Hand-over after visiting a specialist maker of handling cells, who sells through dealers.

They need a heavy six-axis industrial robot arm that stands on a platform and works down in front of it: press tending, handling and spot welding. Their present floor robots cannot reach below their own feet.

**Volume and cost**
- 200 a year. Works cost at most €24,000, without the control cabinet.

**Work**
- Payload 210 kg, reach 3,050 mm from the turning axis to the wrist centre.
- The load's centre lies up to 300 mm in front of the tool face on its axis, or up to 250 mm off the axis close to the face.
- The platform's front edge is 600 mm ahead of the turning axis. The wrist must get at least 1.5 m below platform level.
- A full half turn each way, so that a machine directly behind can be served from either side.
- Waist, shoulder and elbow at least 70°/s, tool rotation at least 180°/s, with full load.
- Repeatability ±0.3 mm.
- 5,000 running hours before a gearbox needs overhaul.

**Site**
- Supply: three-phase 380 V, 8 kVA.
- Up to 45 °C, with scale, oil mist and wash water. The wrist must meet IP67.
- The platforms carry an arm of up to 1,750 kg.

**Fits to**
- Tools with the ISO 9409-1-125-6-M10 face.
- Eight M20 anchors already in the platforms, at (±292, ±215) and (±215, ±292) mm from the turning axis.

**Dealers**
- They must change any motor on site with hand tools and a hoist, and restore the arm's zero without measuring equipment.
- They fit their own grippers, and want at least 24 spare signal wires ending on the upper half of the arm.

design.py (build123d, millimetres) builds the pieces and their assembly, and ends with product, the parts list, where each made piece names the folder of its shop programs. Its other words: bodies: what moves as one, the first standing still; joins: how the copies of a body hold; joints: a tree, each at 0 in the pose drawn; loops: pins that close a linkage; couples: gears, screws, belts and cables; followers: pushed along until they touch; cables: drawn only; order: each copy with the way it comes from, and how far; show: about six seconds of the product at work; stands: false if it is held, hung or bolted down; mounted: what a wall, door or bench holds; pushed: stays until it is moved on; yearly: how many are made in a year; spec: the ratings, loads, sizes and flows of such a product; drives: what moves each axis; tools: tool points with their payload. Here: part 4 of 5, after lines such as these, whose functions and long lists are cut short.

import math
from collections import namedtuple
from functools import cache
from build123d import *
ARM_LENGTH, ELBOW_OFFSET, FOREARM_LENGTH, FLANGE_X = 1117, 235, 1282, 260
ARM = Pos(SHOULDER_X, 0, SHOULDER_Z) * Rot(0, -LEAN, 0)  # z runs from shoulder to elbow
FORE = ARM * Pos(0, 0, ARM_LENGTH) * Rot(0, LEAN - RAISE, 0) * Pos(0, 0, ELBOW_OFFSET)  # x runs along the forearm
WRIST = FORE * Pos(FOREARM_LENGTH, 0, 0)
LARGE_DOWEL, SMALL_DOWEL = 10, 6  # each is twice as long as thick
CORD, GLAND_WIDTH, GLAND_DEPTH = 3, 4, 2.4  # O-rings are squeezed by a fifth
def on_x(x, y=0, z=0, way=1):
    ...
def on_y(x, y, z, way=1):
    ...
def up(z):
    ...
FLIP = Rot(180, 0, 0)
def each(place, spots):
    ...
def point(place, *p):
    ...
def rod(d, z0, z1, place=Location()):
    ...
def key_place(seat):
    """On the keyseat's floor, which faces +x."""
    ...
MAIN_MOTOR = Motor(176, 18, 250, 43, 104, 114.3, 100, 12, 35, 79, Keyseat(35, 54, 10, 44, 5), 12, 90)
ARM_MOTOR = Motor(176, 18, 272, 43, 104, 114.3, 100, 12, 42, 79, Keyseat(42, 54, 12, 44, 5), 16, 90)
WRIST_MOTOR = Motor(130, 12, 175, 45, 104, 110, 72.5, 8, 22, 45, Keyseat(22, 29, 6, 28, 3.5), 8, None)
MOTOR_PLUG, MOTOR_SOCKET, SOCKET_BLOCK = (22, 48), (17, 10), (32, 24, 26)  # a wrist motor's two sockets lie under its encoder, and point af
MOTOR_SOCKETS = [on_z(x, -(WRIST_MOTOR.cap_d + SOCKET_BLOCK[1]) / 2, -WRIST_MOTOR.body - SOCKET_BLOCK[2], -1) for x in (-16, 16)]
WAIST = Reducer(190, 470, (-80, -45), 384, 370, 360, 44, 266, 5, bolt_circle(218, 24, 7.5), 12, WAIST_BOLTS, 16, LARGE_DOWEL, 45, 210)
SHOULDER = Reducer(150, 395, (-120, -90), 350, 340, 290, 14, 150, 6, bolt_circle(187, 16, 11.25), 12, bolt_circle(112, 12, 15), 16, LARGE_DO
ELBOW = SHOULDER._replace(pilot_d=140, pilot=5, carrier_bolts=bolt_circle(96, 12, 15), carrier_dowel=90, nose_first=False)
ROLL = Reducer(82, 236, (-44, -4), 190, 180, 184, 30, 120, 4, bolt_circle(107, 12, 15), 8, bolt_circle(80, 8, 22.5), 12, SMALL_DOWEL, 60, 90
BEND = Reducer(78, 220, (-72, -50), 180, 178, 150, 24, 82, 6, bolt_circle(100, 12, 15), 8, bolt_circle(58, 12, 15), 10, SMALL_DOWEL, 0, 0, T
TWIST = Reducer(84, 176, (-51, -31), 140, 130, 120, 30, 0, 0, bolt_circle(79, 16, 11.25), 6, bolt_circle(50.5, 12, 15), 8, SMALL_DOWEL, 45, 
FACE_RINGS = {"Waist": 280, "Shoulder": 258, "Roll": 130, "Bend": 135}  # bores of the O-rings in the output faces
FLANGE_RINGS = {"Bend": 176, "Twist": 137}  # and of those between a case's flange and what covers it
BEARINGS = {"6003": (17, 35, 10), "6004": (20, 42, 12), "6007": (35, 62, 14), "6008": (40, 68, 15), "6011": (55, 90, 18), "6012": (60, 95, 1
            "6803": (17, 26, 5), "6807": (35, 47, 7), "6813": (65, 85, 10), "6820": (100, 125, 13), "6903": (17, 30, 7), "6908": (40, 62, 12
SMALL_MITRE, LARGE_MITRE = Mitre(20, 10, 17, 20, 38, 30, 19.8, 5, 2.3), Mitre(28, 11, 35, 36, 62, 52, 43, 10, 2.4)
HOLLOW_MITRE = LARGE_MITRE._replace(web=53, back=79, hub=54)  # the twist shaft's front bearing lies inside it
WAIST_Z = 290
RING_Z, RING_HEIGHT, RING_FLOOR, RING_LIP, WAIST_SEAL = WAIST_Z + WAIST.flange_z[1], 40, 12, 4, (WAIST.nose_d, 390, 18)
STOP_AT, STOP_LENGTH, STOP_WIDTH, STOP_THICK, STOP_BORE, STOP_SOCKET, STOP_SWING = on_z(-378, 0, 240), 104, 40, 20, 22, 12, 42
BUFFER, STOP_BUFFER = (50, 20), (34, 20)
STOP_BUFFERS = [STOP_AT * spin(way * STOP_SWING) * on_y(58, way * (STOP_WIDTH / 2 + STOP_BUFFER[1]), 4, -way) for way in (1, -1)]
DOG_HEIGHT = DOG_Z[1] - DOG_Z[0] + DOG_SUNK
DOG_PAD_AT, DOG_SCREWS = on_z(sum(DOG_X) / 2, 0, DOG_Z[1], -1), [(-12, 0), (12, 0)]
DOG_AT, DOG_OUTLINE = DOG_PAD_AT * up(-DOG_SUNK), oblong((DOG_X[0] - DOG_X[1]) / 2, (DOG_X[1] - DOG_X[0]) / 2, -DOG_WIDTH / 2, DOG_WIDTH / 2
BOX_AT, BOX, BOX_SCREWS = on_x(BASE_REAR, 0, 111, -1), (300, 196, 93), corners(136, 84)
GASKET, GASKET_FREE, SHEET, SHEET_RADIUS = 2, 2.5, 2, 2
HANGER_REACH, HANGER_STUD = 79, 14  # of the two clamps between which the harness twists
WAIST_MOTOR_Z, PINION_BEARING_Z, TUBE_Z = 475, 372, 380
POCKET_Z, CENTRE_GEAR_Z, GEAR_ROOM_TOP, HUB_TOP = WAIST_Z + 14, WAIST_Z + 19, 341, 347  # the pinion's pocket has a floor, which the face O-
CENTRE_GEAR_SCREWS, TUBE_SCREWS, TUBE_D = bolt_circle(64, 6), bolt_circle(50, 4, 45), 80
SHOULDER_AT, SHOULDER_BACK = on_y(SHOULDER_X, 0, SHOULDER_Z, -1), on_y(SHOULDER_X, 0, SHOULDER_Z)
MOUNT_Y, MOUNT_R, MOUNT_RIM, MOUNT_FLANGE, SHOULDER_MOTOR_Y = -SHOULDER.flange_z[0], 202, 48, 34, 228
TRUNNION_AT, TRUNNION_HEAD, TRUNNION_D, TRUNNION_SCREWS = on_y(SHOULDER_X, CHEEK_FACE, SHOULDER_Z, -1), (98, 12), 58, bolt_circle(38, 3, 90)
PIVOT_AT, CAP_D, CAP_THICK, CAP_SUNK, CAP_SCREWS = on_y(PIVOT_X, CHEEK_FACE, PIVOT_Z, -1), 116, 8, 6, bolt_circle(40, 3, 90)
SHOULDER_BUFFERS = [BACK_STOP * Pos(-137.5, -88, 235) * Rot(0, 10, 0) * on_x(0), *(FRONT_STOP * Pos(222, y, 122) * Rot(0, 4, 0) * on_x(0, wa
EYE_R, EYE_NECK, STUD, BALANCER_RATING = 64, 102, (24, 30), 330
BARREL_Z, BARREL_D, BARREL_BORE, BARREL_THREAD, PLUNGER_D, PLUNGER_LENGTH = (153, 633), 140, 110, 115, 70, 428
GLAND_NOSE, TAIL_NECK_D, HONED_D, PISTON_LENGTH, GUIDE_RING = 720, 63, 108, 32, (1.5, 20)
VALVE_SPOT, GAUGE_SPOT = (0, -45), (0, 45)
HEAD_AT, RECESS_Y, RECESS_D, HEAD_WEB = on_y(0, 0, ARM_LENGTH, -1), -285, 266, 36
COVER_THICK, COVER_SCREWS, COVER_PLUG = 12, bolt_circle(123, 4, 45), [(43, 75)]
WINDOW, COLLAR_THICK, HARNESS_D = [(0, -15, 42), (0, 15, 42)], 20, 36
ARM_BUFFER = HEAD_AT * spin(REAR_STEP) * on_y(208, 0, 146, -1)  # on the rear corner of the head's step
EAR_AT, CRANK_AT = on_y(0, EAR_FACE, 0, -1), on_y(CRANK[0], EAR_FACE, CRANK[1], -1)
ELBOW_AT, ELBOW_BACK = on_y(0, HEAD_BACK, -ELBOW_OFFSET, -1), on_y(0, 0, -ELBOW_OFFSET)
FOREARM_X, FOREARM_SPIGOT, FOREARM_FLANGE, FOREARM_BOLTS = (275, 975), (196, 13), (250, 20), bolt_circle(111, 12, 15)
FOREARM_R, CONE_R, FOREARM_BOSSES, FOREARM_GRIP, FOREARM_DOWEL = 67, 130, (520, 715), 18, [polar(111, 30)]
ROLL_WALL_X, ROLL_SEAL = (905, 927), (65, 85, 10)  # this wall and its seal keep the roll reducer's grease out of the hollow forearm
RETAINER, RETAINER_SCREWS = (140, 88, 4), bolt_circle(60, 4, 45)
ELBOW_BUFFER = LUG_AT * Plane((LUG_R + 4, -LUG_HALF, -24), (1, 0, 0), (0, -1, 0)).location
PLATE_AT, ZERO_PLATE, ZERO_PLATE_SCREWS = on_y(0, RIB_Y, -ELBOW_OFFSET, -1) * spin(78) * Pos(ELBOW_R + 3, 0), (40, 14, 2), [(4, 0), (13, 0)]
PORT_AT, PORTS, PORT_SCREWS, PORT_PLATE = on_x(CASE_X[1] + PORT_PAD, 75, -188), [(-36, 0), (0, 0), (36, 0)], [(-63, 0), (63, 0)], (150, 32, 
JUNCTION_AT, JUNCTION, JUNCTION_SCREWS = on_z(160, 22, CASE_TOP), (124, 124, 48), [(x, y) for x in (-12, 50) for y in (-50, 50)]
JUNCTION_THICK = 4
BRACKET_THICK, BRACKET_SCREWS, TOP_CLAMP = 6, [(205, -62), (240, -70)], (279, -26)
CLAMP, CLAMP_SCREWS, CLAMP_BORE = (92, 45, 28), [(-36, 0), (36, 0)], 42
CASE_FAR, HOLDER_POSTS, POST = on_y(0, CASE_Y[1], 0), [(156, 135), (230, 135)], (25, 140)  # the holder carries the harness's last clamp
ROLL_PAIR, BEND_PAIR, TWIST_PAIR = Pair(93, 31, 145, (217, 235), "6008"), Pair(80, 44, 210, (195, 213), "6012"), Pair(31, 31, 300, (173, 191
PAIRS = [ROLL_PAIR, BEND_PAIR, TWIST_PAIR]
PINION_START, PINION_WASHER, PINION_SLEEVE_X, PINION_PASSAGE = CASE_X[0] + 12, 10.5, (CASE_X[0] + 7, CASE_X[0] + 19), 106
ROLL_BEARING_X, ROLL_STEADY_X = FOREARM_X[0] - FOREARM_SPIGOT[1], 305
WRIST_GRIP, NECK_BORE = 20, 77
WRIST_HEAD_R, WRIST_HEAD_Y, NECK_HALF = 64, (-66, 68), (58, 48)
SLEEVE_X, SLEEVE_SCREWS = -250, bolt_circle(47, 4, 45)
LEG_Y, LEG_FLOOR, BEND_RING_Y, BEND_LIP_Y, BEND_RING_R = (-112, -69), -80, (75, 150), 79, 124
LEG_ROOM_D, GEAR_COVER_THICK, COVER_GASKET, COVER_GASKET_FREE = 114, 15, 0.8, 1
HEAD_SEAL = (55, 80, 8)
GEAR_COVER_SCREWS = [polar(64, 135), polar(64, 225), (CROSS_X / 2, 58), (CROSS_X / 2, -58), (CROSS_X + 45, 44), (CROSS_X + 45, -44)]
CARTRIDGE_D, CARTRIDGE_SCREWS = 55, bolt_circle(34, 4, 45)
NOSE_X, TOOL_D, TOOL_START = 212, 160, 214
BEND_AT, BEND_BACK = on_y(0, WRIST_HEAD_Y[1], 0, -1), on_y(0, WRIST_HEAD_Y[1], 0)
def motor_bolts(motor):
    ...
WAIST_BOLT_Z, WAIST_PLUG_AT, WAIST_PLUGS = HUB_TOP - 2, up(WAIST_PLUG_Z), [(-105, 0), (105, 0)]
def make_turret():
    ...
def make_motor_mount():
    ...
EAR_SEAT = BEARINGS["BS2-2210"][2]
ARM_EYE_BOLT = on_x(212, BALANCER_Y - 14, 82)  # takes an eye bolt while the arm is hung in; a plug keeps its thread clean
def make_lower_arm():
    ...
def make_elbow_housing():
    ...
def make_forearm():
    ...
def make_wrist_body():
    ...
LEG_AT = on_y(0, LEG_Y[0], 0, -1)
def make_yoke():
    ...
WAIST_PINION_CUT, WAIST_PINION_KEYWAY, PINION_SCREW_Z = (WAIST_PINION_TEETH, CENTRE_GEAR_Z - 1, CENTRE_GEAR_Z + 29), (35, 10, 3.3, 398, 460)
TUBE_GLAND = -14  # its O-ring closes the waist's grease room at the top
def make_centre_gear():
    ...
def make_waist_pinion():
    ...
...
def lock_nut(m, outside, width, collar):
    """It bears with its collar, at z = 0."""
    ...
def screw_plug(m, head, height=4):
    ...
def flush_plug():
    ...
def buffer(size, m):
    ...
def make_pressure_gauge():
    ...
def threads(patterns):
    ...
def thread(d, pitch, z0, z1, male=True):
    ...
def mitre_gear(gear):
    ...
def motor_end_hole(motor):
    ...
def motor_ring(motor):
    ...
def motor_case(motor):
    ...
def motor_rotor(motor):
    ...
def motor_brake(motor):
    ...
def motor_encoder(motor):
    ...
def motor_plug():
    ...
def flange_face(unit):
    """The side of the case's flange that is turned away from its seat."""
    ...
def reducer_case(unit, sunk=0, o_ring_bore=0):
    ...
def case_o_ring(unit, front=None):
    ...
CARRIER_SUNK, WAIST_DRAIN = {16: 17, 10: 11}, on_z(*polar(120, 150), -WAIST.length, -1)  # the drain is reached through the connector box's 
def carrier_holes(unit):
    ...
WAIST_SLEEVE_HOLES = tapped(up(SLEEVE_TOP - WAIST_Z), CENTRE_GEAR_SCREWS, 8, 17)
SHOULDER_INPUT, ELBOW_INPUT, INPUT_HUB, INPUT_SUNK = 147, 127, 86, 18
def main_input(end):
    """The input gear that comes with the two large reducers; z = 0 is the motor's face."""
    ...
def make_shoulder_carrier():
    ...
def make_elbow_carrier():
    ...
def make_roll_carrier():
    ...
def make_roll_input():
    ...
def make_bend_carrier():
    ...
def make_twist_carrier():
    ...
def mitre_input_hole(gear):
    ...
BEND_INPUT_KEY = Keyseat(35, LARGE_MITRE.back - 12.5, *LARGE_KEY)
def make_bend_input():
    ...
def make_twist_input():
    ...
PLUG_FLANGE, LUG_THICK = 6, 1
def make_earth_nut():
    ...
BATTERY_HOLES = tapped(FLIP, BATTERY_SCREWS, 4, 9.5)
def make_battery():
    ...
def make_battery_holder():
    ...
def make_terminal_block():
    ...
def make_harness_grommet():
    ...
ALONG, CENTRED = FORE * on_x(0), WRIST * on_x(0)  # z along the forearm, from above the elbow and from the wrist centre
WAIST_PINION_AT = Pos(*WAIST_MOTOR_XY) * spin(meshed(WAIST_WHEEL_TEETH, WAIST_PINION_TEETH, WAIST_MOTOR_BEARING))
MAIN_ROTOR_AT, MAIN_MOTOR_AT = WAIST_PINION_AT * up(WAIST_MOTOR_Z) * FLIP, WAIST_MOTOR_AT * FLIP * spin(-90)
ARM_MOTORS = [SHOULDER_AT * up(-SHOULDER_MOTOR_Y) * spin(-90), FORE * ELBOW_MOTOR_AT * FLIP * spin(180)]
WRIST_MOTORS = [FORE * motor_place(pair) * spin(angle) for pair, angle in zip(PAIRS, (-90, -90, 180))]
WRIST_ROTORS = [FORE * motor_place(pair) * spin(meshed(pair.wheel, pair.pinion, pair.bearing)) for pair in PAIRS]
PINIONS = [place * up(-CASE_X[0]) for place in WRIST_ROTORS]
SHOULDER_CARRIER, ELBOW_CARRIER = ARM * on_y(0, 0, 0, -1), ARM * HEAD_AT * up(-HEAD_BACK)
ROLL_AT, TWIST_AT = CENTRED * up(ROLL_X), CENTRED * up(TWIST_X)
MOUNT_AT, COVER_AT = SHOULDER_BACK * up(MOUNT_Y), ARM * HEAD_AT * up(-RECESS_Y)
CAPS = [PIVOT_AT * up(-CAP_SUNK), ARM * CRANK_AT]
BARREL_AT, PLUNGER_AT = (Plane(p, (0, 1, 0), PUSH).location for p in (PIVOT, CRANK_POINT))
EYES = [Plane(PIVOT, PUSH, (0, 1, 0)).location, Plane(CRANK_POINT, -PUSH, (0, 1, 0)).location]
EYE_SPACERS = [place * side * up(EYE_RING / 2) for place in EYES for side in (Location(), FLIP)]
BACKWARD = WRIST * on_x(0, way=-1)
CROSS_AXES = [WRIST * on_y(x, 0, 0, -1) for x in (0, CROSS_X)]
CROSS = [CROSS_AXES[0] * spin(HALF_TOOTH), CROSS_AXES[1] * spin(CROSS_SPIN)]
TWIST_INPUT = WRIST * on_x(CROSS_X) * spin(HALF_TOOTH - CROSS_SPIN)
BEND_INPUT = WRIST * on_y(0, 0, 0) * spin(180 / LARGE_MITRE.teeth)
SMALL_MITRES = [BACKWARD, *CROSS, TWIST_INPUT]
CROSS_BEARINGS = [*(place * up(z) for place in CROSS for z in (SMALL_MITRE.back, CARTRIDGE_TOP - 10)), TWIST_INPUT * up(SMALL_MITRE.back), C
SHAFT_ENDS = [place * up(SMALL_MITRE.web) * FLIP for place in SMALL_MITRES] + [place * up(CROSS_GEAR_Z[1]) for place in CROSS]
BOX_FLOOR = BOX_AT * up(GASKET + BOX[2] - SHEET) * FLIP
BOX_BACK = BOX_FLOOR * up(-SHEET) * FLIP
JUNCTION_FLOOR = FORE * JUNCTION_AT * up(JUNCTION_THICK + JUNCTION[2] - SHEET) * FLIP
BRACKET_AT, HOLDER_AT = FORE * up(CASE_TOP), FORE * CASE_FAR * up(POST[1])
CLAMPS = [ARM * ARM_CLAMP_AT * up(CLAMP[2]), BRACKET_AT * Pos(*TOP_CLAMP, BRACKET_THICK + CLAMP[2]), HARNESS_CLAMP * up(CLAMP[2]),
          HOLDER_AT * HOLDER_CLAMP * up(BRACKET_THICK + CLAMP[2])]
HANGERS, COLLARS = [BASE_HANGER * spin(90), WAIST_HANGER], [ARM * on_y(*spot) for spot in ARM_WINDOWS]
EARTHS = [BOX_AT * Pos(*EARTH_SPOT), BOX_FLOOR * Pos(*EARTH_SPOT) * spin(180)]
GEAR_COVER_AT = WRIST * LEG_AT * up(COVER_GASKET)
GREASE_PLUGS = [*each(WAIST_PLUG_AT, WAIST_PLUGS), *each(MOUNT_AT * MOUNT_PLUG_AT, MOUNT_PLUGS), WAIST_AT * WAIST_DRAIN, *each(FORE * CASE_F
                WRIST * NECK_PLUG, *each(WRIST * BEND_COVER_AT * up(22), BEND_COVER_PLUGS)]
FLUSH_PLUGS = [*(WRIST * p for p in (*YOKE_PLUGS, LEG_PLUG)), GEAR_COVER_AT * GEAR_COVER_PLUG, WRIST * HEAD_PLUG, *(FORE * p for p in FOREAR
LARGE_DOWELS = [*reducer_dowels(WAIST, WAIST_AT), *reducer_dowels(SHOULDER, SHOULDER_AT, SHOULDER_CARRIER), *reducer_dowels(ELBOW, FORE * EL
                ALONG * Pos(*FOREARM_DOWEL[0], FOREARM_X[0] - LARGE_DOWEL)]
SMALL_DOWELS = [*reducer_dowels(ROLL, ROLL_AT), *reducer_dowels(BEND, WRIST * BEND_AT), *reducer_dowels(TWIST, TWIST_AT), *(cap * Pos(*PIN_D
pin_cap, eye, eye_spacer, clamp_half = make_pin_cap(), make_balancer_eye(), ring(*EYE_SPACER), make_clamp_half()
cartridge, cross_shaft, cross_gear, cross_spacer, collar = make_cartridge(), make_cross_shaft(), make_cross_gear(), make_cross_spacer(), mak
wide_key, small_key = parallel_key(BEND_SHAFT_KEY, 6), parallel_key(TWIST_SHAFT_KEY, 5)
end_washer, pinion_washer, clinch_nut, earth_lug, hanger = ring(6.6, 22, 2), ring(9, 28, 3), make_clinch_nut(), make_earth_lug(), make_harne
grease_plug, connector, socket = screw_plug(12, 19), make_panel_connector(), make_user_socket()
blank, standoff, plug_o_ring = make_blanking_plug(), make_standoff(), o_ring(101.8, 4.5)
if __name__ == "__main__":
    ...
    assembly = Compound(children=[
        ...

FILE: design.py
        *[p * cap_screw(12, 70) for p in each(up(RING_Z + RING_FLOOR), WAIST.case_bolts)],  # Waist ring screw
        up(CENTRE_GEAR_Z) * make_centre_gear(),  # Centre gear-1
        *[p * cap_screw(8, 30) for p in each(up(CENTRE_GEAR_Z + 19), CENTRE_GEAR_SCREWS)],  # Centre gear screw
        up(GEAR_ROOM_TOP) * bearing("6820")[0],  # Centre bearing inner-1
        up(GEAR_ROOM_TOP) * bearing("6820")[1],  # Centre bearing outer-1
        STOP_AT * make_swinging_stop(),  # Swinging stop-1
        STOP_AT * make_stop_bush(),  # Stop bush-1
        STOP_AT * up(STOP_THICK + 4) * cap_screw(12, 55),  # Stop screw-1
        *[p * buffer(STOP_BUFFER, 8) for p in (*STOP_BUFFERS, ARM * ARM_BUFFER)],  # Stop buffer
        *[p * dowel(LARGE_DOWEL) for p in LARGE_DOWELS],  # Large dowel
        *[p * dowel(SMALL_DOWEL) for p in SMALL_DOWELS],  # Small dowel
        BOX_AT * make_box_gasket(),  # Box gasket-1
        BOX_FLOOR * make_connector_box(),  # Connector box-1
        *[p * cap_screw(6, 110) for p in each(BOX_BACK, BOX_SCREWS)],  # Box screw
        *[p * ring(6.4, 10, BOX[2] - SHEET + GASKET) for p in each(BOX_FLOOR, BOX_SCREWS)],  # Box spacer
        *[p * connector for p in each(BOX_BACK, PLUG_WINDOWS)],  # Panel connector
        *[p * clinch_nut for window in each(BOX_FLOOR, PLUG_WINDOWS) for p in each(window, PLUG_SCREWS)],  # Clinch nut
        *[p * cap_screw(4, 12) for window in each(BOX_BACK * up(PLUG_FLANGE), PLUG_WINDOWS) for p in each(window, PLUG_SCREWS)],  # Connector screw
        *[p * earth_lug for p in EARTHS],  # Earth lug
        EARTHS[0] * up(LUG_THICK) * cap_screw(6, 10),  # Earth screw-1
        EARTHS[1] * rod(6, -SHEET, 12 - SHEET),  # Earth stud-1
        EARTHS[1] * up(LUG_THICK) * make_earth_nut(),  # Earth nut-1
        *[p * hanger for p in HANGERS],  # Harness hanger
        *[p * standoff for p in each(BOX_FLOOR * up(-SHEET), BOARD_SPOTS)],  # Standoff
        BOX_FLOOR * up(8 - SHEET) * make_battery_board(),  # Battery board-1
        *[p * cap_screw(3, 6) for p in each(BOX_FLOOR * up(8 - SHEET + BOARD[2]), BOARD_SPOTS)],  # Board screw
        BOX_FLOOR * Pos(BATTERY_X, 0) * make_battery_holder(),  # Battery holder-1
        BOX_FLOOR * Pos(BATTERY_X, 0) * make_battery(),  # Battery-1
        *[p * cap_screw(4, 10) for p in each(BOX_BACK * Pos(BATTERY_X, 0), BATTERY_SCREWS)],  # Battery screw
        *[BOX_FLOOR * on_x(BOX[0] / 2, y, z) * blank for y, z in BOX_SIDE_HOLES],  # Blanking plug

        Location() * make_turret(),  # Turret-1
        *[p * cap_screw(16, 85) for p in each(up(WAIST_BOLT_Z), WAIST.carrier_bolts)],  # Turret screw
        DOG_AT * make_stop_dog(),  # Stop dog-1
        *[p * cap_screw(10, 70) for p in each(DOG_AT * up(DOG_HEIGHT - 14), DOG_SCREWS)],  # Dog screw
        up(TUBE_Z) * make_cable_tube(),  # Cable tube-1
        *[p * cap_screw(6, 16) for p in each(up(TUBE_Z + 6), TUBE_SCREWS)],  # Tube screw
        up(WAIST_Z - 180) * o_ring(79.2),  # Tube O-ring-1
        up(TUBE_Z + TUBE_GLAND) * o_ring(TUBE_D - GLAND_DEPTH - CORD),  # Tube top O-ring-1
        *[p * buffer(BUFFER, 10) for p in (*SHOULDER_BUFFERS, FORE * ELBOW_BUFFER)],  # Buffer
        *[p * grease_plug for p in GREASE_PLUGS],  # Grease plug
        *[p * up(-0.5) * flush_plug() for p in FLUSH_PLUGS],  # Flush plug
        MAIN_MOTOR_AT * motor_case(MAIN_MOTOR),  # Main motor-1
        MAIN_ROTOR_AT * motor_rotor(MAIN_MOTOR),  # Main rotor-1
        MAIN_MOTOR_AT * motor_brake(MAIN_MOTOR),  # Main brake-1
        MAIN_MOTOR_AT * motor_encoder(MAIN_MOTOR),  # Main encoder-1
        MAIN_MOTOR_AT * face_ring(motor_ring(MAIN_MOTOR)),  # Main motor O-ring-1
        *[p * cap_screw(12, 40) for p in each(MAIN_MOTOR_AT * up(-MAIN_MOTOR.flange) * FLIP, motor_bolts(MAIN_MOTOR))],  # Main motor screw
        *[p * motor_case(ARM_MOTOR) for p in ARM_MOTORS],  # Arm motor
        *[p * motor_rotor(ARM_MOTOR) for p in ARM_MOTORS],  # Arm rotor
        *[p * motor_brake(ARM_MOTOR) for p in ARM_MOTORS],  # Arm brake
        *[p * motor_encoder(ARM_MOTOR) for p in ARM_MOTORS],  # Arm encoder
        *[p * face_ring(motor_ring(ARM_MOTOR)) for p in ARM_MOTORS],  # Arm motor O-ring
        *[p * cap_screw(12, 40) for motor in ARM_MOTORS for p in each(motor * up(-ARM_MOTOR.flange) * FLIP, motor_bolts(ARM_MOTOR))],  # Arm motor screw
        WAIST_PINION_AT * make_waist_pinion(),  # Waist pinion-1
        WAIST_PINION_AT * up(PINION_SCREW_Z) * FLIP * cap_screw(12, 100),  # Waist pinion screw-1
        WAIST_PINION_AT * up(PINION_BEARING_Z) * bearing("6011")[0],  # Pinion bearing inner-1
        WAIST_PINION_AT * up(PINION_BEARING_Z) * bearing("6011")[1],  # Pinion bearing outer-1

        SHOULDER_AT * reducer_case(SHOULDER),  # Shoulder reducer case-1
        SHOULDER_CARRIER * make_shoulder_carrier(),  # Shoulder reducer carrier-1
        ARM_MOTORS[0] * main_input(SHOULDER_INPUT),  # Shoulder reducer input-1
        ARM_MOTORS[0] * up(SHOULDER_INPUT - INPUT_SUNK) * cap_screw(16, 80),  # Shoulder input screw-1
        *[SHOULDER_AT * case_o_ring(SHOULDER, front) for front in (True, False)],  # Shoulder O-ring
        SHOULDER_CARRIER * face_ring(FACE_RINGS["Shoulder"]),  # Shoulder face O-ring-1
        *[p * cap_screw(16, 160) for p in each(SHOULDER_CARRIER * up(CARRIER_SUNK[16] - SHOULDER.length) * FLIP, SHOULDER.carrier_bolts)],  # Shoulder carrier screw
        MOUNT_AT * make_motor_mount(),  # Motor mount-1
        *[p * cap_screw(12, 90) for p in each(MOUNT_AT * up(MOUNT_FLANGE), SHOULDER.case_bolts)],  # Mount screw
        TRUNNION_AT * make_trunnion(),  # Trunnion-1
        *[p * flush_screw(8, 25) for p in each(TRUNNION_AT, TRUNNION_SCREWS)],  # Trunnion screw
        ARM * EAR_AT * up(-EAR_SEAT) * bearing("BS2-2210")[0],  # Trunnion bearing inner-1
        ARM * EAR_AT * up(-EAR_SEAT) * bearing("BS2-2210")[1],  # Trunnion bearing outer-1

        CAPS[0] * make_pivot_pin(),  # Pivot pin-1
        CAPS[1] * make_crank_pin(),  # Crank pin-1
        *[p * pin_cap for p in CAPS],  # Pin cap
        *[p * flush_screw(6, 20) for cap in CAPS for p in each(cap * up(CAP_THICK), CAP_SCREWS)],  # Cap screw
        *[p * eye for p in EYES],  # Balancer eye
        *[p * up(-EYE_RING / 2) * bearing(EYE_BEARING)[0] for p in EYES],  # Eye bearing inner
        *[p * up(-EYE_RING / 2) * bearing(EYE_BEARING)[1] for p in EYES],  # Eye bearing outer
        *[p * circlip(EYE_CLIP) for p in EYES],  # Eye circlip
        *[p * eye_spacer for p in EYE_SPACERS],  # Eye spacer
        BARREL_AT * make_balancer_tail(),  # Balancer tail-1
        BARREL_AT * make_balancer_barrel(),  # Balancer barrel-1
        BARREL_AT * make_balancer_gland(),  # Balancer gland-1
        *[BARREL_AT * up(z) * plug_o_ring for z in (BARREL_Z[0] + PLUG_THREAD + 11, BARREL_Z[1] - PLUG_THREAD - 11)],  # Barrel O-ring
        BARREL_AT * VALVE_AT * Pos(*VALVE_SPOT) * screw_plug(10, 16),  # Charging valve-1
        BARREL_AT * VALVE_AT * Pos(*GAUGE_SPOT) * make_pressure_gauge(),  # Pressure gauge-1
        *[BARREL_AT * up(z) * ring(PLUNGER_D - 0.8, ROD_SEAL[0] + 0.6, ROD_SEAL[1]) for z in ROD_SEALS_Z],  # Rod seal
        *[BARREL_AT * up(z + 0.1) * guide_ring(PLUNGER_D + 0.1, GUIDE_D) for z in GUIDES_Z],  # Rod guide ring
        BARREL_AT * up(WIPER_Z) * ring(PLUNGER_D - 0.6, WIPER[0] + 0.2, WIPER[1]),  # Wiper-1
        PLUNGER_AT * make_plunger(),  # Plunger-1
        PLUNGER_AT * make_piston(),  # Piston-1
        PLUNGER_AT * up(PISTON_GUIDE_Z + 0.1) * guide_ring(HONED_D - 2 * GUIDE_RING[0], HONED_D - 0.1),  # Piston guide ring-1

        ARM * make_lower_arm(),  # Lower arm-1
        ARM * ARM_EYE_BOLT * screw_plug(16, 26),  # Eye bolt plug-1
        *[p * up(-COLLAR_THICK) * collar for p in COLLARS],  # Harness collar
        *[p * cap_screw(16, 65) for p in each(ELBOW_CARRIER * up(HEAD_WEB - 1), ELBOW.carrier_bolts)],  # Elbow carrier screw
        COVER_AT * make_elbow_cover(),  # Elbow cover-1
        COVER_AT * Pos(*COVER_PLUG[0]) * screw_plug(42, 49, 5),  # Cover plug-1
        *[p * flush_screw(6, 20) for p in each(COVER_AT, COVER_SCREWS)],  # Elbow cover screw
        *[p * side * clamp_half for p in CLAMPS for side in (Rot(0, 180, 0), Location())],  # Clamp half
        CLAMPS[0] * on_y(0, 0, 0) * make_conduit_sleeve(),  # Conduit sleeve-1
        *[p * cap_screw(6, 60) for clamp in CLAMPS[::2] for p in each(clamp * up(CLAMP[2] - CLAMP_SUNK), CLAMP_SCREWS)],  # Clamp screw
        *[p * cap_screw(6, 55) for clamp in CLAMPS[1::2] for p in each(clamp * up(CLAMP[2] - CLAMP_SUNK), CLAMP_SCREWS)],  # Plate clamp screw
        *[p * on_y(0, 0, 0) * ring(HARNESS_D, CLAMP_BORE + 1, CLAMP[1], -CLAMP[1] / 2) for p in CLAMPS[2:]],  # Harness sleeve

        FORE * make_elbow_housing(),  # Elbow housing-1
        FORE * ELBOW_AT * reducer_case(ELBOW),  # Elbow reducer case-1
        ELBOW_CARRIER * make_elbow_carrier(),  # Elbow reducer carrier-1
        ARM_MOTORS[1] * main_input(ELBOW_INPUT),  # Elbow reducer input-1
        ARM_MOTORS[1] * up(ELBOW_INPUT - INPUT_SUNK) * cap_screw(16, 60),  # Elbow input screw-1
        FORE * ELBOW_AT * case_o_ring(ELBOW),  # Elbow O-ring-1
        *[p * cap_screw(12, 55) for p in each(FORE * ELBOW_AT * up(ELBOW.flange_z[1]), ELBOW.case_bolts)],  # Elbow case screw
        FORE * PLATE_AT * make_zero_plate(),  # Zero plate-1
        *[p * cap_screw(3, 8) for p in each(FORE * PLATE_AT * up(ZERO_PLATE[2]), ZERO_PLATE_SCREWS)],  # Zero plate screw
        FORE * PORT_AT * make_port_plate(),  # Port plate-1
        *[p * cap_screw(6, 16) for p in each(FORE * PORT_AT * up(PORT_PLATE[2]), PORT_SCREWS)],  # Port screw
        *[p * socket for p in each(FORE * PORT_AT * up(PORT_PLATE[2]), PORTS)],  # User socket
        FORE * JUNCTION_AT * make_junction_floor(),  # Junction floor-1
        FORE * JUNCTION_AT * TERMINAL_AT * make_terminal_block(),  # Terminal block-1
        *[p * cap_screw(3, 8) for p in each(FORE * JUNCTION_AT * TERMINAL_AT * up(TERMINAL_EAR), TERMINAL_SCREWS)],  # Terminal screw
        JUNCTION_FLOOR * make_junction_box(),  # Junction box-1
        *[p * cap_screw(5, 60) for p in each(FORE * JUNCTION_AT * up(JUNCTION_THICK + JUNCTION[2]), JUNCTION_SCREWS)],  # Junction screw
        *[p * ring(5.3, 8, JUNCTION[2] - SHEET) for p in each(FORE * JUNCTION_AT * up(JUNCTION_THICK), JUNCTION_SCREWS)],  # Junction spacer
        *[p * FLIP * blank for p in each(JUNCTION_FLOOR * up(-SHEET), JUNCTION_LID_HOLES)],  # Blanking plug
        JUNCTION_FLOOR * on_y(0, -JUNCTION[1] / 2, HARNESS_SLOT_Z, -1) * make_harness_grommet(),  # Harness grommet-1
        BRACKET_AT * make_clamp_bracket(),  # Clamp bracket-1
        *[p * cap_screw(8, 16) for p in each(BRACKET_AT * up(BRACKET_THICK), BRACKET_SCREWS)],  # Bracket screw
        HOLDER_AT * make_harness_holder(),  # Harness holder-1
        *[p * ring(8.4, *POST) for p in each(FORE * CASE_FAR, HOLDER_POSTS)],  # Holder post
        *[p * cap_screw(8, 160) for p in each(HOLDER_AT * up(BRACKET_THICK), HOLDER_POSTS)],  # Holder screw
        *[p * motor_case(WRIST_MOTOR) for p in WRIST_MOTORS],  # Wrist motor
        *[p * motor_rotor(WRIST_MOTOR) for p in WRIST_ROTORS],  # Wrist rotor
        *[p * motor_brake(WRIST_MOTOR) for p in WRIST_MOTORS],  # Wrist brake
        *[p * motor_encoder(WRIST_MOTOR) for p in WRIST_MOTORS],  # Wrist encoder
        *[p * face_ring(motor_ring(WRIST_MOTOR)) for p in WRIST_MOTORS],  # Wrist motor O-ring
        *[p * cap_screw(8, 25) for motor in WRIST_MOTORS for p in each(motor * up(-WRIST_MOTOR.flange) * FLIP, motor_bolts(WRIST_MOTOR))],  # Wrist motor screw
        *[motor * p * motor_plug() for motor in WRIST_MOTORS for p in MOTOR_SOCKETS],  # Motor plug
        PINIONS[0] * make_roll_pinion_sleeve(),  # Roll pinion sleeve-1
        PINIONS[1] * make_bend_pinion_sleeve(),  # Bend pinion sleeve-1
        PINIONS[0] * up(steady_x(ROLL_PAIR)) * bearing(ROLL_PAIR.steady)[0],  # Roll pinion bearing inner-1
        PINIONS[0] * up(steady_x(ROLL_PAIR)) * bearing(ROLL_PAIR.steady)[1],  # Roll pinion bearing outer-1
        PINIONS[1] * up(steady_x(BEND_PAIR)) * bearing(BEND_PAIR.steady)[0],  # Bend pinion bearing inner-1
        PINIONS[1] * up(steady_x(BEND_PAIR)) * bearing(BEND_PAIR.steady)[1],  # Bend pinion bearing outer-1
        PINIONS[0] * make_roll_pinion(),  # Roll pinion-1
        PINIONS[1] * make_bend_pinion(),  # Bend pinion-1
        PINIONS[2] * make_twist_pinion(),  # Twist pinion-1
        *[p * up(pair.x[1] - PINION_WASHER) * pinion_washer for p, pair in zip(PINIONS, PAIRS)],  # Pinion washer
        PINIONS[0] * up(ROLL_PAIR.x[1] - PINION_WASHER + 3) * cap_screw(8, 65),  # Roll pinion screw-1
        PINIONS[1] * up(BEND_PAIR.x[1] - PINION_WASHER + 3) * cap_screw(8, 40),  # Bend pinion screw-1
        PINIONS[2] * up(TWIST_PAIR.x[1] - PINION_WASHER + 3) * cap_screw(8, 20),  # Twist pinion screw-1

        FORE * make_forearm(),  # Forearm-1
        *[p * cap_screw(12, 40) for p in each(ALONG * up(FOREARM_X[0] + FOREARM_GRIP), FOREARM_BOLTS)],  # Forearm screw
        ALONG * up(FOREARM_X[0] - GLAND_DEPTH / 2) * o_ring(FOREARM_SPIGOT[0] - 0.6),  # Forearm O-ring-1
        ALONG * make_roll_wheel(),  # Roll wheel-1
        ALONG * make_bend_wheel(),  # Bend wheel-1
        ALONG * make_twist_wheel(),  # Twist wheel-1
        ALONG * up(ROLL_BEARING_X) * bearing("6914")[0],  # Roll wheel bearing inner-1
        ALONG * up(ROLL_BEARING_X) * bearing("6914")[1],  # Roll wheel bearing outer-1
        ALONG * up(BEND_WHEEL_BEARING_X) * bearing("6908")[0],  # Bend wheel bearing inner-1
        ALONG * up(BEND_WHEEL_BEARING_X) * bearing("6908")[1],  # Bend wheel bearing outer-1
        ALONG * up(TWIST_WHEEL_BEARING_X) * bearing("6004")[0],  # Twist wheel bearing inner-1
        ALONG * up(TWIST_WHEEL_BEARING_X) * bearing("6004")[1],  # Twist wheel bearing outer-1
        ALONG * up(ROLL_STEADY_X) * bearing("6813")[0],  # Roll steady bearing inner-1
        ALONG * up(ROLL_STEADY_X) * bearing("6813")[1],  # Roll steady bearing outer-1
        ALONG * up(BEND_STEADY_X) * bearing("6807")[0],  # Bend steady bearing inner-1
        ALONG * up(BEND_STEADY_X) * bearing("6807")[1],  # Bend steady bearing outer-1
        ALONG * up(TWIST_STEADY_X) * bearing("6903")[0],  # Twist steady bearing inner-1
        ALONG * up(TWIST_STEADY_X) * bearing("6903")[1],  # Twist steady bearing outer-1
        ALONG * circlip(ROLL_CLIPS[0]),  # Roll circlip-1
        ALONG * circlip(ROLL_CLIPS[1]),  # Bend circlip-1
        ALONG * circlip(BEND_CLIP),  # Twist circlip-1
        ALONG * up(ROLL_BEARING_X - RETAINER[2]) * make_bearing_retainer(),  # Bearing retainer-1
        *[p * cap_screw(6, 16) for p in each(ALONG * up(ROLL_BEARING_X - RETAINER[2]) * FLIP, RETAINER_SCREWS)],  # Retainer screw
        ALONG * make_roll_tube(),  # Roll tube-1
        ALONG * make_bend_tube(),  # Bend tube-1
        ALONG * make_twist_tube(),  # Twist tube-1
        ALONG * up(ROLL_WALL_X[1] - ROLL_SEAL[2]) * lip_seal(*ROLL_SEAL),  # Roll seal-1
        CENTRED * key_place(BEND_SHAFT_KEY) * wide_key,  # Wide key-1
        CENTRED * key_place(TWIST_SHAFT_KEY) * small_key,  # Small key-1
        *[p * key_place(seat) * small_key for p in CROSS for seat in CROSS_SHAFT_KEYS],  # Small key
        BEND_INPUT * key_place(BEND_INPUT_KEY) * wide_key,  # Wide key-2
        TWIST_INPUT * key_place(CROSS_SHAFT_KEYS[0]) * small_key,  # Small key-6
        ROLL_AT * reducer_case(ROLL, 9),  # Roll reducer case-1
        ROLL_AT * make_roll_carrier(),  # Roll reducer carrier-1
        CENTRED * make_roll_input(),  # Roll reducer input-1
        ROLL_AT * case_o_ring(ROLL),  # Roll O-ring-1
        ROLL_AT * face_ring(FACE_RINGS["Roll"]),  # Roll face O-ring-1
        *[p * cap_screw(8, 50) for p in each(ROLL_AT * up(ROLL.flange_z[1] - 9), ROLL.case_bolts)],  # Roll case screw

        WRIST * make_wrist_body(),  # Wrist body-1
        *[p * cap_screw(12, 40) for p in each(ROLL_AT * up(WRIST_GRIP), ROLL.carrier_bolts)],  # Wrist body screw
        CENTRED * make_shaft_sleeve(),  # Shaft sleeve-1
        *[p * cap_screw(5, 16) for p in each(CENTRED * up(SHAFT_SLEEVE.start) * FLIP, SLEEVE_SCREWS)],  # Sleeve screw
        CENTRED * make_bend_shaft(),  # Bend shaft-1
        CENTRED * make_twist_shaft(),  # Twist shaft-1
        *[p * bearing("6007")[0] for p in [*(CENTRED * up(x) for x in BEND_BEARINGS_X), BEND_INPUT * up(LARGE_MITRE.back)]],  # Bend bearing inner
        *[p * bearing("6007")[1] for p in [*(CENTRED * up(x) for x in BEND_BEARINGS_X), BEND_INPUT * up(LARGE_MITRE.back)]],  # Bend bearing outer
        CENTRED * up(TWIST_BEARINGS_X[0]) * bearing("6803")[0],  # Twist bearing inner-1
        CENTRED * up(TWIST_BEARINGS_X[0]) * bearing("6803")[1],  # Twist bearing outer-1
        CENTRED * up(BEND_BEARINGS_X[0]) * lock_nut(35, 52, 10.2, 43),  # Bend nut-1
        CENTRED * up(TWIST_BEARINGS_X[0]) * lock_nut(17, 28, 8.7, 19.8),  # Twist nut-1
        BACKWARD * mitre_gear(HOLLOW_MITRE),  # Hollow mitre gear-1
        BEND_INPUT * mitre_gear(LARGE_MITRE),  # Large mitre gear-1
        *[p * mitre_gear(SMALL_MITRE) for p in SMALL_MITRES],  # Small mitre gear
        *[p * end_washer for p in SHAFT_ENDS],  # End washer
        *[p * up(2) * cap_screw(6, 12) for p in SHAFT_ENDS],  # End screw
        WRIST * BEND_AT * reducer_case(BEND, 0, FLANGE_RINGS["Bend"]),  # Bend reducer case-1
        WRIST * BEND_AT * make_bend_carrier(),  # Bend reducer carrier-1
        BEND_INPUT * make_bend_input(),  # Bend reducer input-1
        WRIST * BEND_AT * case_o_ring(BEND),  # Bend O-ring-1
        WRIST * BEND_AT * face_ring(FACE_RINGS["Bend"]),  # Bend face O-ring-1
        WRIST * BEND_AT * flange_face(BEND) * face_ring(FLANGE_RINGS["Bend"]),  # Bend flange O-ring-1
        BEND_INPUT * up(LARGE_MITRE.web - 3) * ring(8.4, 42, 3),  # Bend input washer-1
        BEND_INPUT * up(LARGE_MITRE.web - 3) * FLIP * cap_screw(8, 20),  # Bend input screw-1
        *[p * cap_screw(10, 85) for p in each(WRIST * BEND_BACK * up(BEND.length - CARRIER_SUNK[10]), BEND.carrier_bolts)],  # Bend carrier screw
        WRIST * on_y(0, BEND_LIP_Y, 0) * lip_seal(*BEND_SEAL),  # Bend seal-1

        WRIST * make_yoke(),  # Yoke-1
        WRIST * BEND_COVER_AT * make_bend_cover(),  # Bend cover-1
        *[p * cap_screw(8, 50) for p in each(WRIST * BEND_COVER_AT * up(10), BEND.case_bolts)],  # Bend cover screw
        *[p * cartridge for p in CROSS_AXES],  # Cartridge
        *[p * flush_screw(5, 16) for axis in CROSS_AXES for p in each(axis * up(CARTRIDGE_TOP), CARTRIDGE_SCREWS)],  # Cartridge screw
        *[p * up(CARTRIDGE_GLAND) * o_ring(CARTRIDGE_D - GLAND_DEPTH - CORD) for p in CROSS_AXES],  # Cartridge O-ring
        CROSS_AXES[0] * up(-WRIST_HEAD_Y[0]) * FLIP * lip_seal(*HEAD_SEAL),  # Head seal-1
        CROSS_AXES[0] * up(-WRIST_HEAD_Y[0] - HEAD_SEAL[2] - 13) * bearing("6911")[0],  # Yoke bearing inner-1
        CROSS_AXES[0] * up(-WRIST_HEAD_Y[0] - HEAD_SEAL[2] - 13) * bearing("6911")[1],  # Yoke bearing outer-1
        *[p * cross_shaft for p in CROSS],  # Cross shaft
        *[p * cross_gear for p in CROSS],  # Cross gear
        *[p * cross_spacer for p in CROSS],  # Cross spacer
        *[p * bearing("6003")[0] for p in CROSS_BEARINGS],  # Cross bearing inner
        *[p * bearing("6003")[1] for p in CROSS_BEARINGS],  # Cross bearing outer
        WRIST * LEG_AT * up((COVER_GASKET - COVER_GASKET_FREE) / 2) * make_cover_gasket(),  # Cover gasket-1
        GEAR_COVER_AT * make_gear_cover(),  # Gear cover-1

        *[p * cap_screw(5, 16) for p in each(GEAR_COVER_AT * up(GEAR_COVER_THICK - 8), GEAR_COVER_SCREWS)],  # Gear cover screw
        TWIST_AT * reducer_case(TWIST, 0, FLANGE_RINGS["Twist"]),  # Twist reducer case-1
        TWIST_AT * make_twist_carrier(),  # Twist reducer carrier-1
        TWIST_INPUT * make_twist_input(),  # Twist reducer input-1
        TWIST_AT * case_o_ring(TWIST),  # Twist O-ring-1
        TWIST_AT * flange_face(TWIST) * face_ring(FLANGE_RINGS["Twist"]),  # Twist flange O-ring-1
        CENTRED * make_nose_ring(),  # Nose ring-1
        CENTRED * up(NOSE_X) * FLIP * lip_seal(*TWIST_SEAL),  # Twist seal-1
        *[p * cap_screw(6, 45) for p in each(CENTRED * up(NOSE_X - 7), TWIST.case_bolts)],  # Nose screw
        CENTRED * make_tool_flange(),  # Tool flange-1
        *[p * cap_screw(8, 35) for p in each(CENTRED * up(FLANGE_X - 14), TWIST.carrier_bolts)],  # Flange screw
    ])


# ================================================================ product
RED, BLACK, DARK, STEEL = "#d9363c paint", "#2e2e30 paint", "#3c3d3f paint", "blackened steel"
IRON, ALLOY, C45, MILD, ALUMINIUM = "ductile iron", "alloy steel 42CrMo4", "steel C45", "mild steel S235", "aluminium 6061-T6"

MADE = {
    "Base": (IRON, BLACK), "Waist ring": (IRON, BLACK), "Turret": (IRON, RED), "Motor mount": (IRON, RED), "Lower arm": (IRON, RED), "Elbow housing": (IRON, RED),
    "Forearm": (IRON, RED), "Wrist body": ("cast steel", RED), "Yoke": ("cast steel", RED),
    **{name: (ALLOY, "steel") for name in ("Centre gear", "Waist pinion", "Roll wheel", "Bend wheel", "Twist wheel", "Roll pinion", "Bend pinion", "Twist pinion", "Cross gear")},
    **{name: (ALLOY, "steel") for name in ("Pivot pin", "Crank pin", "Bend shaft", "Twist shaft", "Cross shaft", "Roll tube", "Bend tube", "Twist tube")},
    **{name: (C45, "steel") for name in ("Roll pinion sleeve", "Bend pinion sleeve", "Piston")},
    "Cable tube": (MILD, "zinc steel"), "Trunnion": (ALLOY, RED), "Pin cap": (MILD, RED), "Shaft sleeve": (C45, "steel"), "Cross spacer": (C45, "steel"), "Cartridge": (C45, "steel"),
    "Balancer barrel": ("structural steel S355", DARK), "Balancer tail": (C45, DARK), "Balancer gland": (C45, DARK), "Balancer eye": (C45, RED), "Plunger": (ALLOY, "chrome"),
    "Stop bush": (C45, STEEL), "Swinging stop": (C45, BLACK), "Stop dog": (ALLOY, RED), "Zero plate": ("steel DC01", DARK),
    "Elbow cover": (ALUMINIUM, RED), "Bend cover": (C45, RED), "Gear cover": (ALUMINIUM, RED), "Nose ring": (C45, RED), "Tool flange": (ALLOY, STEEL),
    "Clamp half": (ALUMINIUM, DARK), "Conduit sleeve": ("acetal (POM)", "#3c3d3f plastic"), "Clamp bracket": (MILD, DARK), "Harness holder": (MILD, DARK), "Port plate": (MILD, DARK), "Bearing retainer": (MILD, "zinc steel"),
    "Connector box": ("steel DC01", BLACK), "Junction box": ("steel DC01", RED), "Junction floor": ("steel DC01", RED),
    **{name: ("rubber NBR", "black rubber") for name in ("Box gasket", "Cover gasket", "Harness collar")}, "Battery board": ("FR4", "green"),
}
# Screws are of grade 12.9. They, the plugs and the balancer's threads are set with anaerobic compound, which locks them and seals the holes that go through
SCREWS = {
    "Waist ring screw": "12x70", "Centre gear screw": "8x30", "Stop screw": "12x55", "Box screw": "6x110", "Connector screw": "4x12", "Board screw": "3x6", "Battery screw": "4x10",
    "Turret screw": "16x85", "Dog screw": "10x70", "Tube screw": "6x16", "Main motor screw": "12x40", "Waist pinion screw": "12x100", "Shoulder input screw": "16x80",
    "Shoulder carrier screw": "16x160", "Mount screw": "12x90", "Elbow carrier screw": "16x65", "Clamp screw": "6x60", "Plate clamp screw": "6x55", "Elbow input screw": "16x60",
    "Elbow case screw": "12x55", "Port screw": "6x16", "Junction screw": "5x60", "Terminal screw": "3x8", "Bracket screw": "8x16", "Wrist motor screw": "8x25", "Roll pinion screw": "8x65",
    "Bend pinion screw": "8x40", "Twist pinion screw": "8x20", "Forearm screw": "12x40", "Retainer screw": "6x16", "Roll case screw": "8x50", "Wrist body screw": "12x40",
    "Sleeve screw": "5x16", "End screw": "6x12", "Bend input screw": "8x20", "Bend carrier screw": "10x85", "Bend cover screw": "8x50", "Gear cover screw": "5x16",
    "Nose screw": "6x45", "Flange screw": "8x35", "Earth screw": "6x10", "Holder screw": "8x160", "Arm motor screw": "12x40", "Zero plate screw": "3x8",
}
FLUSH_SCREWS = {"Trunnion screw": "8x25", "Cap screw": "6x20", "Elbow cover screw": "6x20", "Cartridge screw": "5x16"}
PAINTED = ("Trunnion screw", "Cap screw", "Elbow cover screw", "Gear cover screw", "Forearm screw", "Wrist body screw", "Nose screw", "Bend cover screw", "Junction screw")
BALL_BEARINGS = {"Centre": "6820", "Pinion": "6011", "Roll wheel": "6914", "Bend wheel": "6908", "Twist wheel": "6004", "Bend": "6007", "Twist": "6803", "Yoke": "6911", "Cross": "6003",
                 "Roll steady": "6813", "Bend steady": "6807", "Twist steady": "6903", "Roll pinion": ROLL_PAIR.steady, "Bend pinion": BEND_PAIR.steady}
REDUCERS = {  # catalogue name, and kilograms of case, carrier and input
    "Waist": (WAIST, "sealed hollow cycloidal reducer, size 400C, 35.61:1, 3920 N m", 34, 68, 6), "Shoulder": (SHOULDER, "cycloidal reducer with output seal, size 700N, 203.52:1, 7000 N m, nose-mounted", 22, 78, 2),
    "Elbow": (ELBOW, "cycloidal reducer with output seal, size 700N, 203.52:1, 7000 N m", 22, 78, 2), "Roll": (ROLL, "hollow cycloidal reducer with output seal, size 120C, 36.75:1, 1470 N m", 7.5, 10.5, 1.2),
    "Bend": (BEND, "cycloidal reducer, size 160N, 81:1, 1600 N m", 6, 10, 1), "Twist": (TWIST, "cycloidal reducer, size 80N, 81:1, 784 N m", 3.2, 5.8, 0.2),
}
MOTORS = {  # kilograms of case, rotor, brake and encoder
    "Main": (MAIN_MOTOR, "AC servo motor 380 V 5.5 kW, 35 N m at 1500 rpm, 88 N m peak, 3000 rpm at most, with 24 V brake and 17-bit absolute encoder", 17, 7, 3.5, 0.8),
    "Arm": (ARM_MOTOR, "AC servo motor 380 V 7.5 kW, 48 N m at 1500 rpm, 119 N m peak, 3000 rpm at most, with 24 V brake and 17-bit absolute encoder", 21, 9.5, 3.7, 0.8),
    "Wrist": (WRIST_MOTOR, "AC servo motor 380 V 3.1 kW, 15 N m at 2000 rpm, 45 N m peak, 3000 rpm at most, with 24 V brake and 17-bit absolute encoder", 7, 2.8, 1.5, 0.6),
}


def bought(name, finish="steel", material="steel", **more):
    return {"bought": name, "finish": finish, "material": material, **more}


def rubber(name, compound="NBR", **more):
    return bought(name, "black rubber", "rubber " + compound, **more)


def o_ring_of(bore):
    return rubber(f"O-ring {bore:.0f} x {CORD}")


pieces = {name: {"folder": name.lower().replace(" ", "_"), "material": material, "finish": finish} for name, (material, finish) in MADE.items()}
pieces |= {name: {"bought": f"{standard} M{size}", "finish": RED if name in PAINTED else STEEL} for standard, group in (("ISO4762", SCREWS), ("ISO10642", FLUSH_SCREWS)) for name, size in group.items()}
for name, size in BALL_BEARINGS.items():
    pieces |= {f"{name} bearing {part}": bought("ball bearing {}-2RS, {} x {} x {}".format(size, *BEARINGS[size])) for part in ("inner", "outer")}
for name, size in (("Trunnion", "BS2-2210"), ("Eye", EYE_BEARING)):
    pieces |= {f"{name} bearing {part}": bought("sealed spherical roller bearing {}-2RS, {} x {} x {}".format(size, *BEARINGS[size])) for part in ("inner", "outer")}
for name, (unit, title, *kilograms) in REDUCERS.items():
    pieces |= {f"{name} reducer {part}": bought(title, "steel" if part != "case" else RED if unit in (SHOULDER, ELBOW) else DARK, grams=kg * 1000) for part, kg in zip(("case", "carrier", "input"), kilograms)}
    pieces[f"{name} reducer carrier"]["threads"] = threads(carrier_holes(unit))
    pieces[f"{name} O-ring"] = o_ring_of(unit.seat_d - GLAND_DEPTH - CORD)
pieces |= {f"{name} {side} O-ring": o_ring_of(bore) for side, bores in (("face", FACE_RINGS), ("flange", FLANGE_RINGS)) for name, bore in bores.items()}
for name, (motor, title, *kilograms) in MOTORS.items():
    pieces |= {f"{name} {part}": bought(title, "steel" if part == "rotor" else DARK, grams=kg * 1000) for part, kg in zip(("motor", "rotor", "brake", "encoder"), kilograms)}
    pieces[f"{name} rotor"]["threads"] = threads(motor_end_hole(motor))
    pieces[f"{name} motor O-ring"] = o_ring_of(motor_ring(motor))
for name, holes in (("Waist", WAIST_SLEEVE_HOLES), ("Bend", mitre_input_hole(LARGE_MITRE)), ("Twist", mitre_input_hole(SMALL_MITRE))):
    pieces[f"{name} reducer input"]["threads"] = threads(holes)
pieces |= {
    **{f"{name} seal": rubber("lip seal {} x {} x {}".format(*size), "FKM")
       for name, size in (("Waist", WAIST_SEAL), ("Roll", ROLL_SEAL), ("Bend", BEND_SEAL), ("Head", HEAD_SEAL), ("Twist", TWIST_SEAL))},
    "Rod seal": rubber("rod seal 70 x 80 x 12, 400 bar"), "Wiper": rubber("rod wiper 70 x 78 x 6"), "Barrel O-ring": rubber("O-ring 102 x 4.5, 90 Shore"),
    "Tube O-ring": o_ring_of(79), "Tube top O-ring": o_ring_of(TUBE_D - GLAND_DEPTH - CORD), "Forearm O-ring": o_ring_of(195), "Cartridge O-ring": o_ring_of(50),
    **{f"{name} guide ring": bought(f"split guide ring, bronze-filled PTFE, {size} x 20", "bronze", "PTFE", flexible=True) for name, size in (("Rod", "70 x 73"), ("Piston", "105 x 108"))},
    "Eye circlip": bought("circlip for bores, light series, 110 x 2.5", STEEL, "spring steel", flexible=True), "Eye spacer": bought("spacer tube 50.5 x 60 x 17.5", "zinc steel"),
    "Large dowel": {"bought": "ISO2338 10x20"}, "Small dowel": {"bought": "ISO2338 6x12"},
    "Motor plug": bought("keyed circular plug M17, 630 V 20 A power or 12 signal contacts", DARK, "brass", grams=60, threads=[thread(MOTOR_SOCKET[0], 1, 0, MOTOR_SOCKET[1] + 1, False)]),
    "Pressure gauge": bought("pressure gauge 25 across, 400 bar, M10, with bonded seal", "zinc steel", grams=30, threads=[thread(10, 1.5, 0, -8)]),
    "Roll circlip": bought("circlip DIN 471 70 x 2.5", STEEL, "spring steel", flexible=True), "Bend circlip": bought("circlip DIN 472 62 x 2", STEEL, "spring steel", flexible=True),
    "Twist circlip": bought("circlip DIN 472 42 x 1.75", STEEL, "spring steel", flexible=True),
    "Harness hanger": bought("rubber-lined pipe clamp 59-63 with M8 stud", "zinc steel", threads=[thread(8, 1.25, 0, -HANGER_STUD)]), "Harness sleeve": rubber("slit rubber sleeve 36 x 43 x 45", "EPDM"),
    "Earth lug": bought("ring terminal M6 for 4 mm2", "zinc steel", "copper"), "Earth stud": {"bought": "STUD M6x12"}, "Earth nut": {"bought": "ISO7040 M6"},  # on bare metal
    "Clinch nut": {"bought": "CLINCH M4"}, "Flush plug": {"bought": "ISO4026 M12x12", "finish": RED}, "Holder post": bought("spacer tube 8.4 x 25 x 140", "zinc steel"),
    "Buffer": rubber("rubber buffer 50 x 20 with M10 stud", "NR", threads=[thread(10, 1.5, 0, -12)]), "Stop buffer": rubber("rubber buffer 34 x 20 with M8 stud", "NR", threads=[thread(8, 1.25, 0, -10)]),
    "Blanking plug": bought("blanking grommet 12", DARK, "rubber EPDM"), "Harness grommet": rubber("oval cable entry grommet 84 x 26, pierced for four cables", "EPDM"),
    "Grease plug": bought("screw plug M12", RED, threads=[thread(12, 1.75, 0, -10)]), "Eye bolt plug": bought("screw plug M16", RED, threads=[thread(16, 2, 0, -14)]),
    "Cover plug": bought("screw plug DIN 908 M42x1.5", RED, threads=[thread(42, 1.5, 0, -14)]),
    "Charging valve": bought(f"nitrogen charging valve M10, {BALANCER_RATING} bar, with bonded seal and burst disc", "zinc steel", threads=[thread(10, 1.5, 0, -8)]),
    "Hollow mitre gear": bought("hardened mitre gear, module 2.5, 28 teeth, bore 35, long hub"),
    "Large mitre gear": bought("hardened mitre gear, module 2.5, 28 teeth, bore 35"), "Small mitre gear": bought("hardened mitre gear, module 2.5, 20 teeth, bore 17"),
    "Wide key": bought("parallel key DIN 6885-3 10 x 6 x 25"), "Small key": bought("parallel key DIN 6885 5 x 5 x 16"),
    "End washer": bought("washer DIN 440 6.6 x 22 x 2"), "Pinion washer": bought("washer DIN 440 9 x 28 x 3"), "Bend input washer": bought("shaft end washer 8.4 x 42 x 3"),
    # These two nuts are run up until their bearings' play is gone, and their inserts lock them there.
    "Bend nut": bought("self-locking bearing nut GUK M35x1.5", threads=[thread(35, 1.5, 0, -10.2, False)]), "Twist nut": bought("self-locking bearing nut GUK M17x1", threads=[thread(17, 1, 0, -8.7, False)]),
    "Panel connector": bought("heavy-duty panel connector size 24B, 500 V 40 A power or 108 signal contacts", DARK, "aluminium", grams=450),
    "User socket": bought("circular panel socket M20, 12 poles 2 A", DARK, "brass", grams=60, threads=[thread(20, 1.5, 0, -18)]),
    "Battery": bought("primary lithium battery pack 3.6 V 7.2 Ah with protection", "blue plastic", "PVC", grams=110), "Battery holder": bought("push-in holder for a pack of 26 x 66", "black plastic", "ABS", threads=threads(BATTERY_HOLES)),
    "Box spacer": bought("spacer tube 6.4 x 10 x 93", "zinc steel"), "Junction spacer": bought("spacer tube 5.3 x 8 x 46", "zinc steel"),
    "Terminal block": bought("two-tier terminal block, 32 ways, 24 V 2 A", "black plastic", "PA6"),
    "Standoff": {"bought": "STANDOFF M3x8"},
}
pieces["Balancer eye"]["threads"] = threads(EYE_HOLES)
pieces["Wrist motor"]["threads"] = [thread(MOTOR_SOCKET[0], 1, 0, 0) | {"from": list(point(place, 0, 0, MOTOR_SOCKET[1])), "to": list(point(place))} for place in MOTOR_SOCKETS]
pieces["Plunger"]["threads"] = [thread(STUD[0], 2, STUD[1] - EYE_NECK, 5 - EYE_NECK), thread(PISTON_THREAD[0], 2, PISTON_PILOT_Z, PISTON_TOP, False)]
pieces["Piston"]["threads"] = [thread(PISTON_THREAD[0], 2, PISTON_TOP, PISTON_THREAD_Z)]
pieces["Balancer tail"]["threads"] = [thread(STUD[0], 2, TAIL.start, EYE_NECK - 5), thread(BARREL_THREAD, 2, BARREL_Z[0] + PLUG_THREAD, BARREL_Z[0] + 5)]
pieces["Balancer gland"]["threads"] = [thread(BARREL_THREAD, 2, BARREL_Z[1] - PLUG_THREAD, BARREL_Z[1] - 5)]
pieces["Balancer barrel"]["threads"] = [thread(BARREL_THREAD, 2, z, z + way * PLUG_THREAD, False) for z, way in zip(BARREL_Z, (1, -1))]


def n(name, first=1, last=None):
    """The copies name-first to name-last."""
    return [f"{name}-{k}" for k in range(first, (last or first) + 1)]


def one(*names):
    return [name if name[-1].isdigit() else name + "-1" for name in names]


def servo(size, k):
    return [f"{size} {part}-{k}" for part in ("motor", "brake", "encoder")]


def servo_screws(size, k):
    return n(f"{size} motor screw", 4 * k - 3, 4 * k)


def rings(name, k=1):
    return [f"{name} bearing inner-{k}", f"{name} bearing outer-{k}"]


def reducer(name, *parts):
    return [f"{name} reducer {part}-1" for part in parts or ("case", "carrier", "input")]


bodies = {
    "base": one("Base"),
    "swinging stop": one("Swinging stop"),
    "turret": [*one("Turret", "Waist reducer carrier", "Stop dog", "Cable tube", "Tube O-ring", "Tube top O-ring", "Waist face O-ring", "Harness hanger-2", "Harness sleeve-1", "Centre bearing outer", "Pinion bearing outer", "Shoulder reducer case",
                    "Motor mount", "Trunnion", "Trunnion bearing inner", "Pivot pin", "Pin cap", "Eye bearing inner-1", "Small dowel-7", "Main motor O-ring", "Arm motor O-ring-1"),
               *n("Turret screw", 1, 12), *n("Dog screw", 1, 2), *n("Tube screw", 1, 4), *n("Buffer", 1, 3), *n("Grease plug", 1, 5), *servo("Main", 1), *servo("Arm", 1), *servo_screws("Main", 1), *servo_screws("Arm", 1),
               *n("Shoulder O-ring", 1, 2), *n("Large dowel", 2, 3), *n("Eye spacer", 1, 2), *n("Mount screw", 1, 16), *n("Trunnion screw", 1, 3), *n("Cap screw", 1, 3), *n("Clamp half", 5, 6), *n("Clamp screw", 3, 4)],
    "centre gear": [*one("Centre gear", "Waist reducer input", "Centre bearing inner"), *n("Centre gear screw", 1, 6)],
    "J1 rotor": one("Main rotor-1", "Waist pinion", "Waist pinion screw", "Pinion bearing inner"),
    "J2 rotor": one("Arm rotor-1", "Shoulder reducer input", "Shoulder input screw"),
    "balancer": [*one("Balancer barrel", "Balancer tail", "Balancer gland", "Balancer eye-1", "Eye bearing outer-1", "Eye circlip-1", "Charging valve", "Pressure gauge", "Wiper"),
                 *n("Barrel O-ring", 1, 2), *n("Rod seal", 1, 2), *n("Rod guide ring", 1, 2), *n("Flush plug", 8, 9)],
    "plunger": one("Plunger", "Piston", "Piston guide ring", "Balancer eye-2", "Eye bearing outer-2", "Eye circlip-2"),
    "lower arm": [*one("Lower arm", "Shoulder reducer carrier", "Elbow reducer carrier", "Trunnion bearing outer", "Crank pin", "Pin cap-2", "Eye bolt plug", "Stop buffer-3", "Elbow cover", "Cover plug", "Conduit sleeve-1",
                       "Shoulder face O-ring", "Eye bearing inner-2", "Large dowel-4", "Large dowel-6", "Small dowel-8"), *n("Harness collar", 1, 2), *n("Eye spacer", 3, 4),
                  *n("Shoulder carrier screw", 1, 12), *n("Elbow carrier screw", 1, 12), *n("Cap screw", 4, 6), *n("Elbow cover screw", 1, 4), *n("Clamp half", 1, 2), *n("Clamp screw", 1, 2)],
    "J3 rotor": one("Arm rotor-2", "Elbow reducer input", "Elbow input screw"),
    "forearm": [*one("Elbow housing", "Forearm", "Elbow reducer case", "Elbow O-ring", "Buffer-4", "Zero plate", "Port plate", "Junction floor", "Terminal block", "Junction box", "Harness grommet", "Clamp bracket",
                     "Forearm O-ring", "Harness holder", "Harness sleeve-2", "Arm motor O-ring-2", "Roll wheel bearing outer", "Bearing retainer", "Roll reducer case", "Roll O-ring", "Roll seal",
                     "Roll steady bearing outer", "Roll pinion sleeve", "Bend pinion sleeve", "Roll pinion bearing outer", "Bend pinion bearing outer", "Large dowel-5", "Large dowel-7", "Small dowel-1"),
                *n("Zero plate screw", 1, 2), *n("Motor plug", 1, 6), *n("Flush plug", 6, 7),
                *servo("Arm", 2), *servo_screws("Arm", 2), *servo("Wrist", 1), *servo("Wrist", 2), *servo("Wrist", 3), *n("Wrist motor O-ring", 1, 3), *n("Wrist motor screw", 1, 12),
                *n("Elbow case screw", 1, 16), *n("Port screw", 1, 2), *n("User socket", 1, 3), *n("Junction screw", 1, 4), *n("Junction spacer", 1, 4), *n("Terminal screw", 1, 2), *n("Blanking plug", 3, 4), *n("Bracket screw", 1, 2),
                *n("Clamp half", 3, 4), *n("Plate clamp screw", 1, 4), *n("Clamp half", 7, 8), *n("Holder post", 1, 2), *n("Holder screw", 1, 2), *n("Grease plug", 6, 9),
                *n("Forearm screw", 1, 12), *n("Retainer screw", 1, 4), *n("Roll case screw", 1, 12)],
    "J4 rotor": one("Wrist rotor-1", "Roll pinion", "Pinion washer-1", "Roll pinion screw", "Roll pinion bearing inner"),
    "J5 rotor": one("Wrist rotor-2", "Bend pinion", "Pinion washer-2", "Bend pinion screw", "Bend pinion bearing inner"),
    "J6 rotor": one("Wrist rotor-3", "Twist pinion", "Pinion washer-3", "Twist pinion screw"),
    "roll tube": one("Roll wheel", "Roll tube", "Roll reducer input", "Roll wheel bearing inner", "Roll steady bearing inner", "Bend wheel bearing outer", "Bend steady bearing outer", "Roll circlip", "Bend circlip"),
    "bend tube": [*one("Bend wheel", "Bend tube", "Bend shaft", "Bend nut", "Hollow mitre gear", "Wide key-1", "Bend wheel bearing inner", "Bend steady bearing inner", "Twist wheel bearing outer",
                       "Twist steady bearing outer", "Twist circlip", "Twist bearing outer", "Cross bearing outer-6"), *n("Bend bearing inner", 1, 2)],
    "twist tube": one("Twist wheel", "Twist tube", "Twist shaft", "Twist nut", "Small mitre gear-1", "End washer-1", "End screw-1", "Twist wheel bearing inner", "Twist steady bearing inner", "Small key",
                      "Twist bearing inner", "Cross bearing inner-6"),
    "wrist body": [*one("Wrist body", "Roll reducer carrier", "Shaft sleeve", "Bend reducer carrier", "Yoke bearing outer", "Grease plug-10", "Flush plug-5", "Roll face O-ring", "Bend face O-ring", "Head seal",
                        "Small dowel-2", "Small dowel-4"), *n("Wrist body screw", 1, 8), *n("Sleeve screw", 1, 4), *n("Bend bearing outer", 1, 3), *n("Bend carrier screw", 1, 12)],
    "bend input": one("Bend reducer input", "Large mitre gear", "Bend bearing inner-3", "Wide key-2", "Bend input washer", "Bend input screw"),
    "yoke": [*one("Yoke", "Bend reducer case", "Bend O-ring", "Bend seal", "Bend cover", "Yoke bearing inner", "Gear cover", "Twist reducer case", "Twist O-ring", "Nose ring", "Twist seal",
                  "Bend flange O-ring", "Twist flange O-ring", "Cover gasket", "Small dowel-3", "Small dowel-5"), *n("Grease plug", 11, 12), *n("Flush plug", 1, 4), *n("Cartridge O-ring", 1, 2),
             *n("Bend cover screw", 1, 12), *n("Cartridge", 1, 2), *n("Cartridge screw", 1, 8), *n("Cross bearing outer", 1, 4), *n("Gear cover screw", 1, 6), *n("Nose screw", 1, 16)],
    **{f"cross shaft {k}": [*one(f"Cross shaft-{k}", f"Cross gear-{k}", f"Cross spacer-{k}", f"Small mitre gear-{k + 1}", f"End washer-{k + 1}", f"End screw-{k + 1}", f"End washer-{k + 4}", f"End screw-{k + 4}"),
                            *n("Small key", 2 * k, 2 * k + 1), *n("Cross bearing inner", 2 * k - 1, 2 * k)] for k in (1, 2)},
    "twist input": one("Twist reducer input", "Small mitre gear-4", "Cross bearing inner-5", "Small key-6", "End washer-4", "End screw-4"),
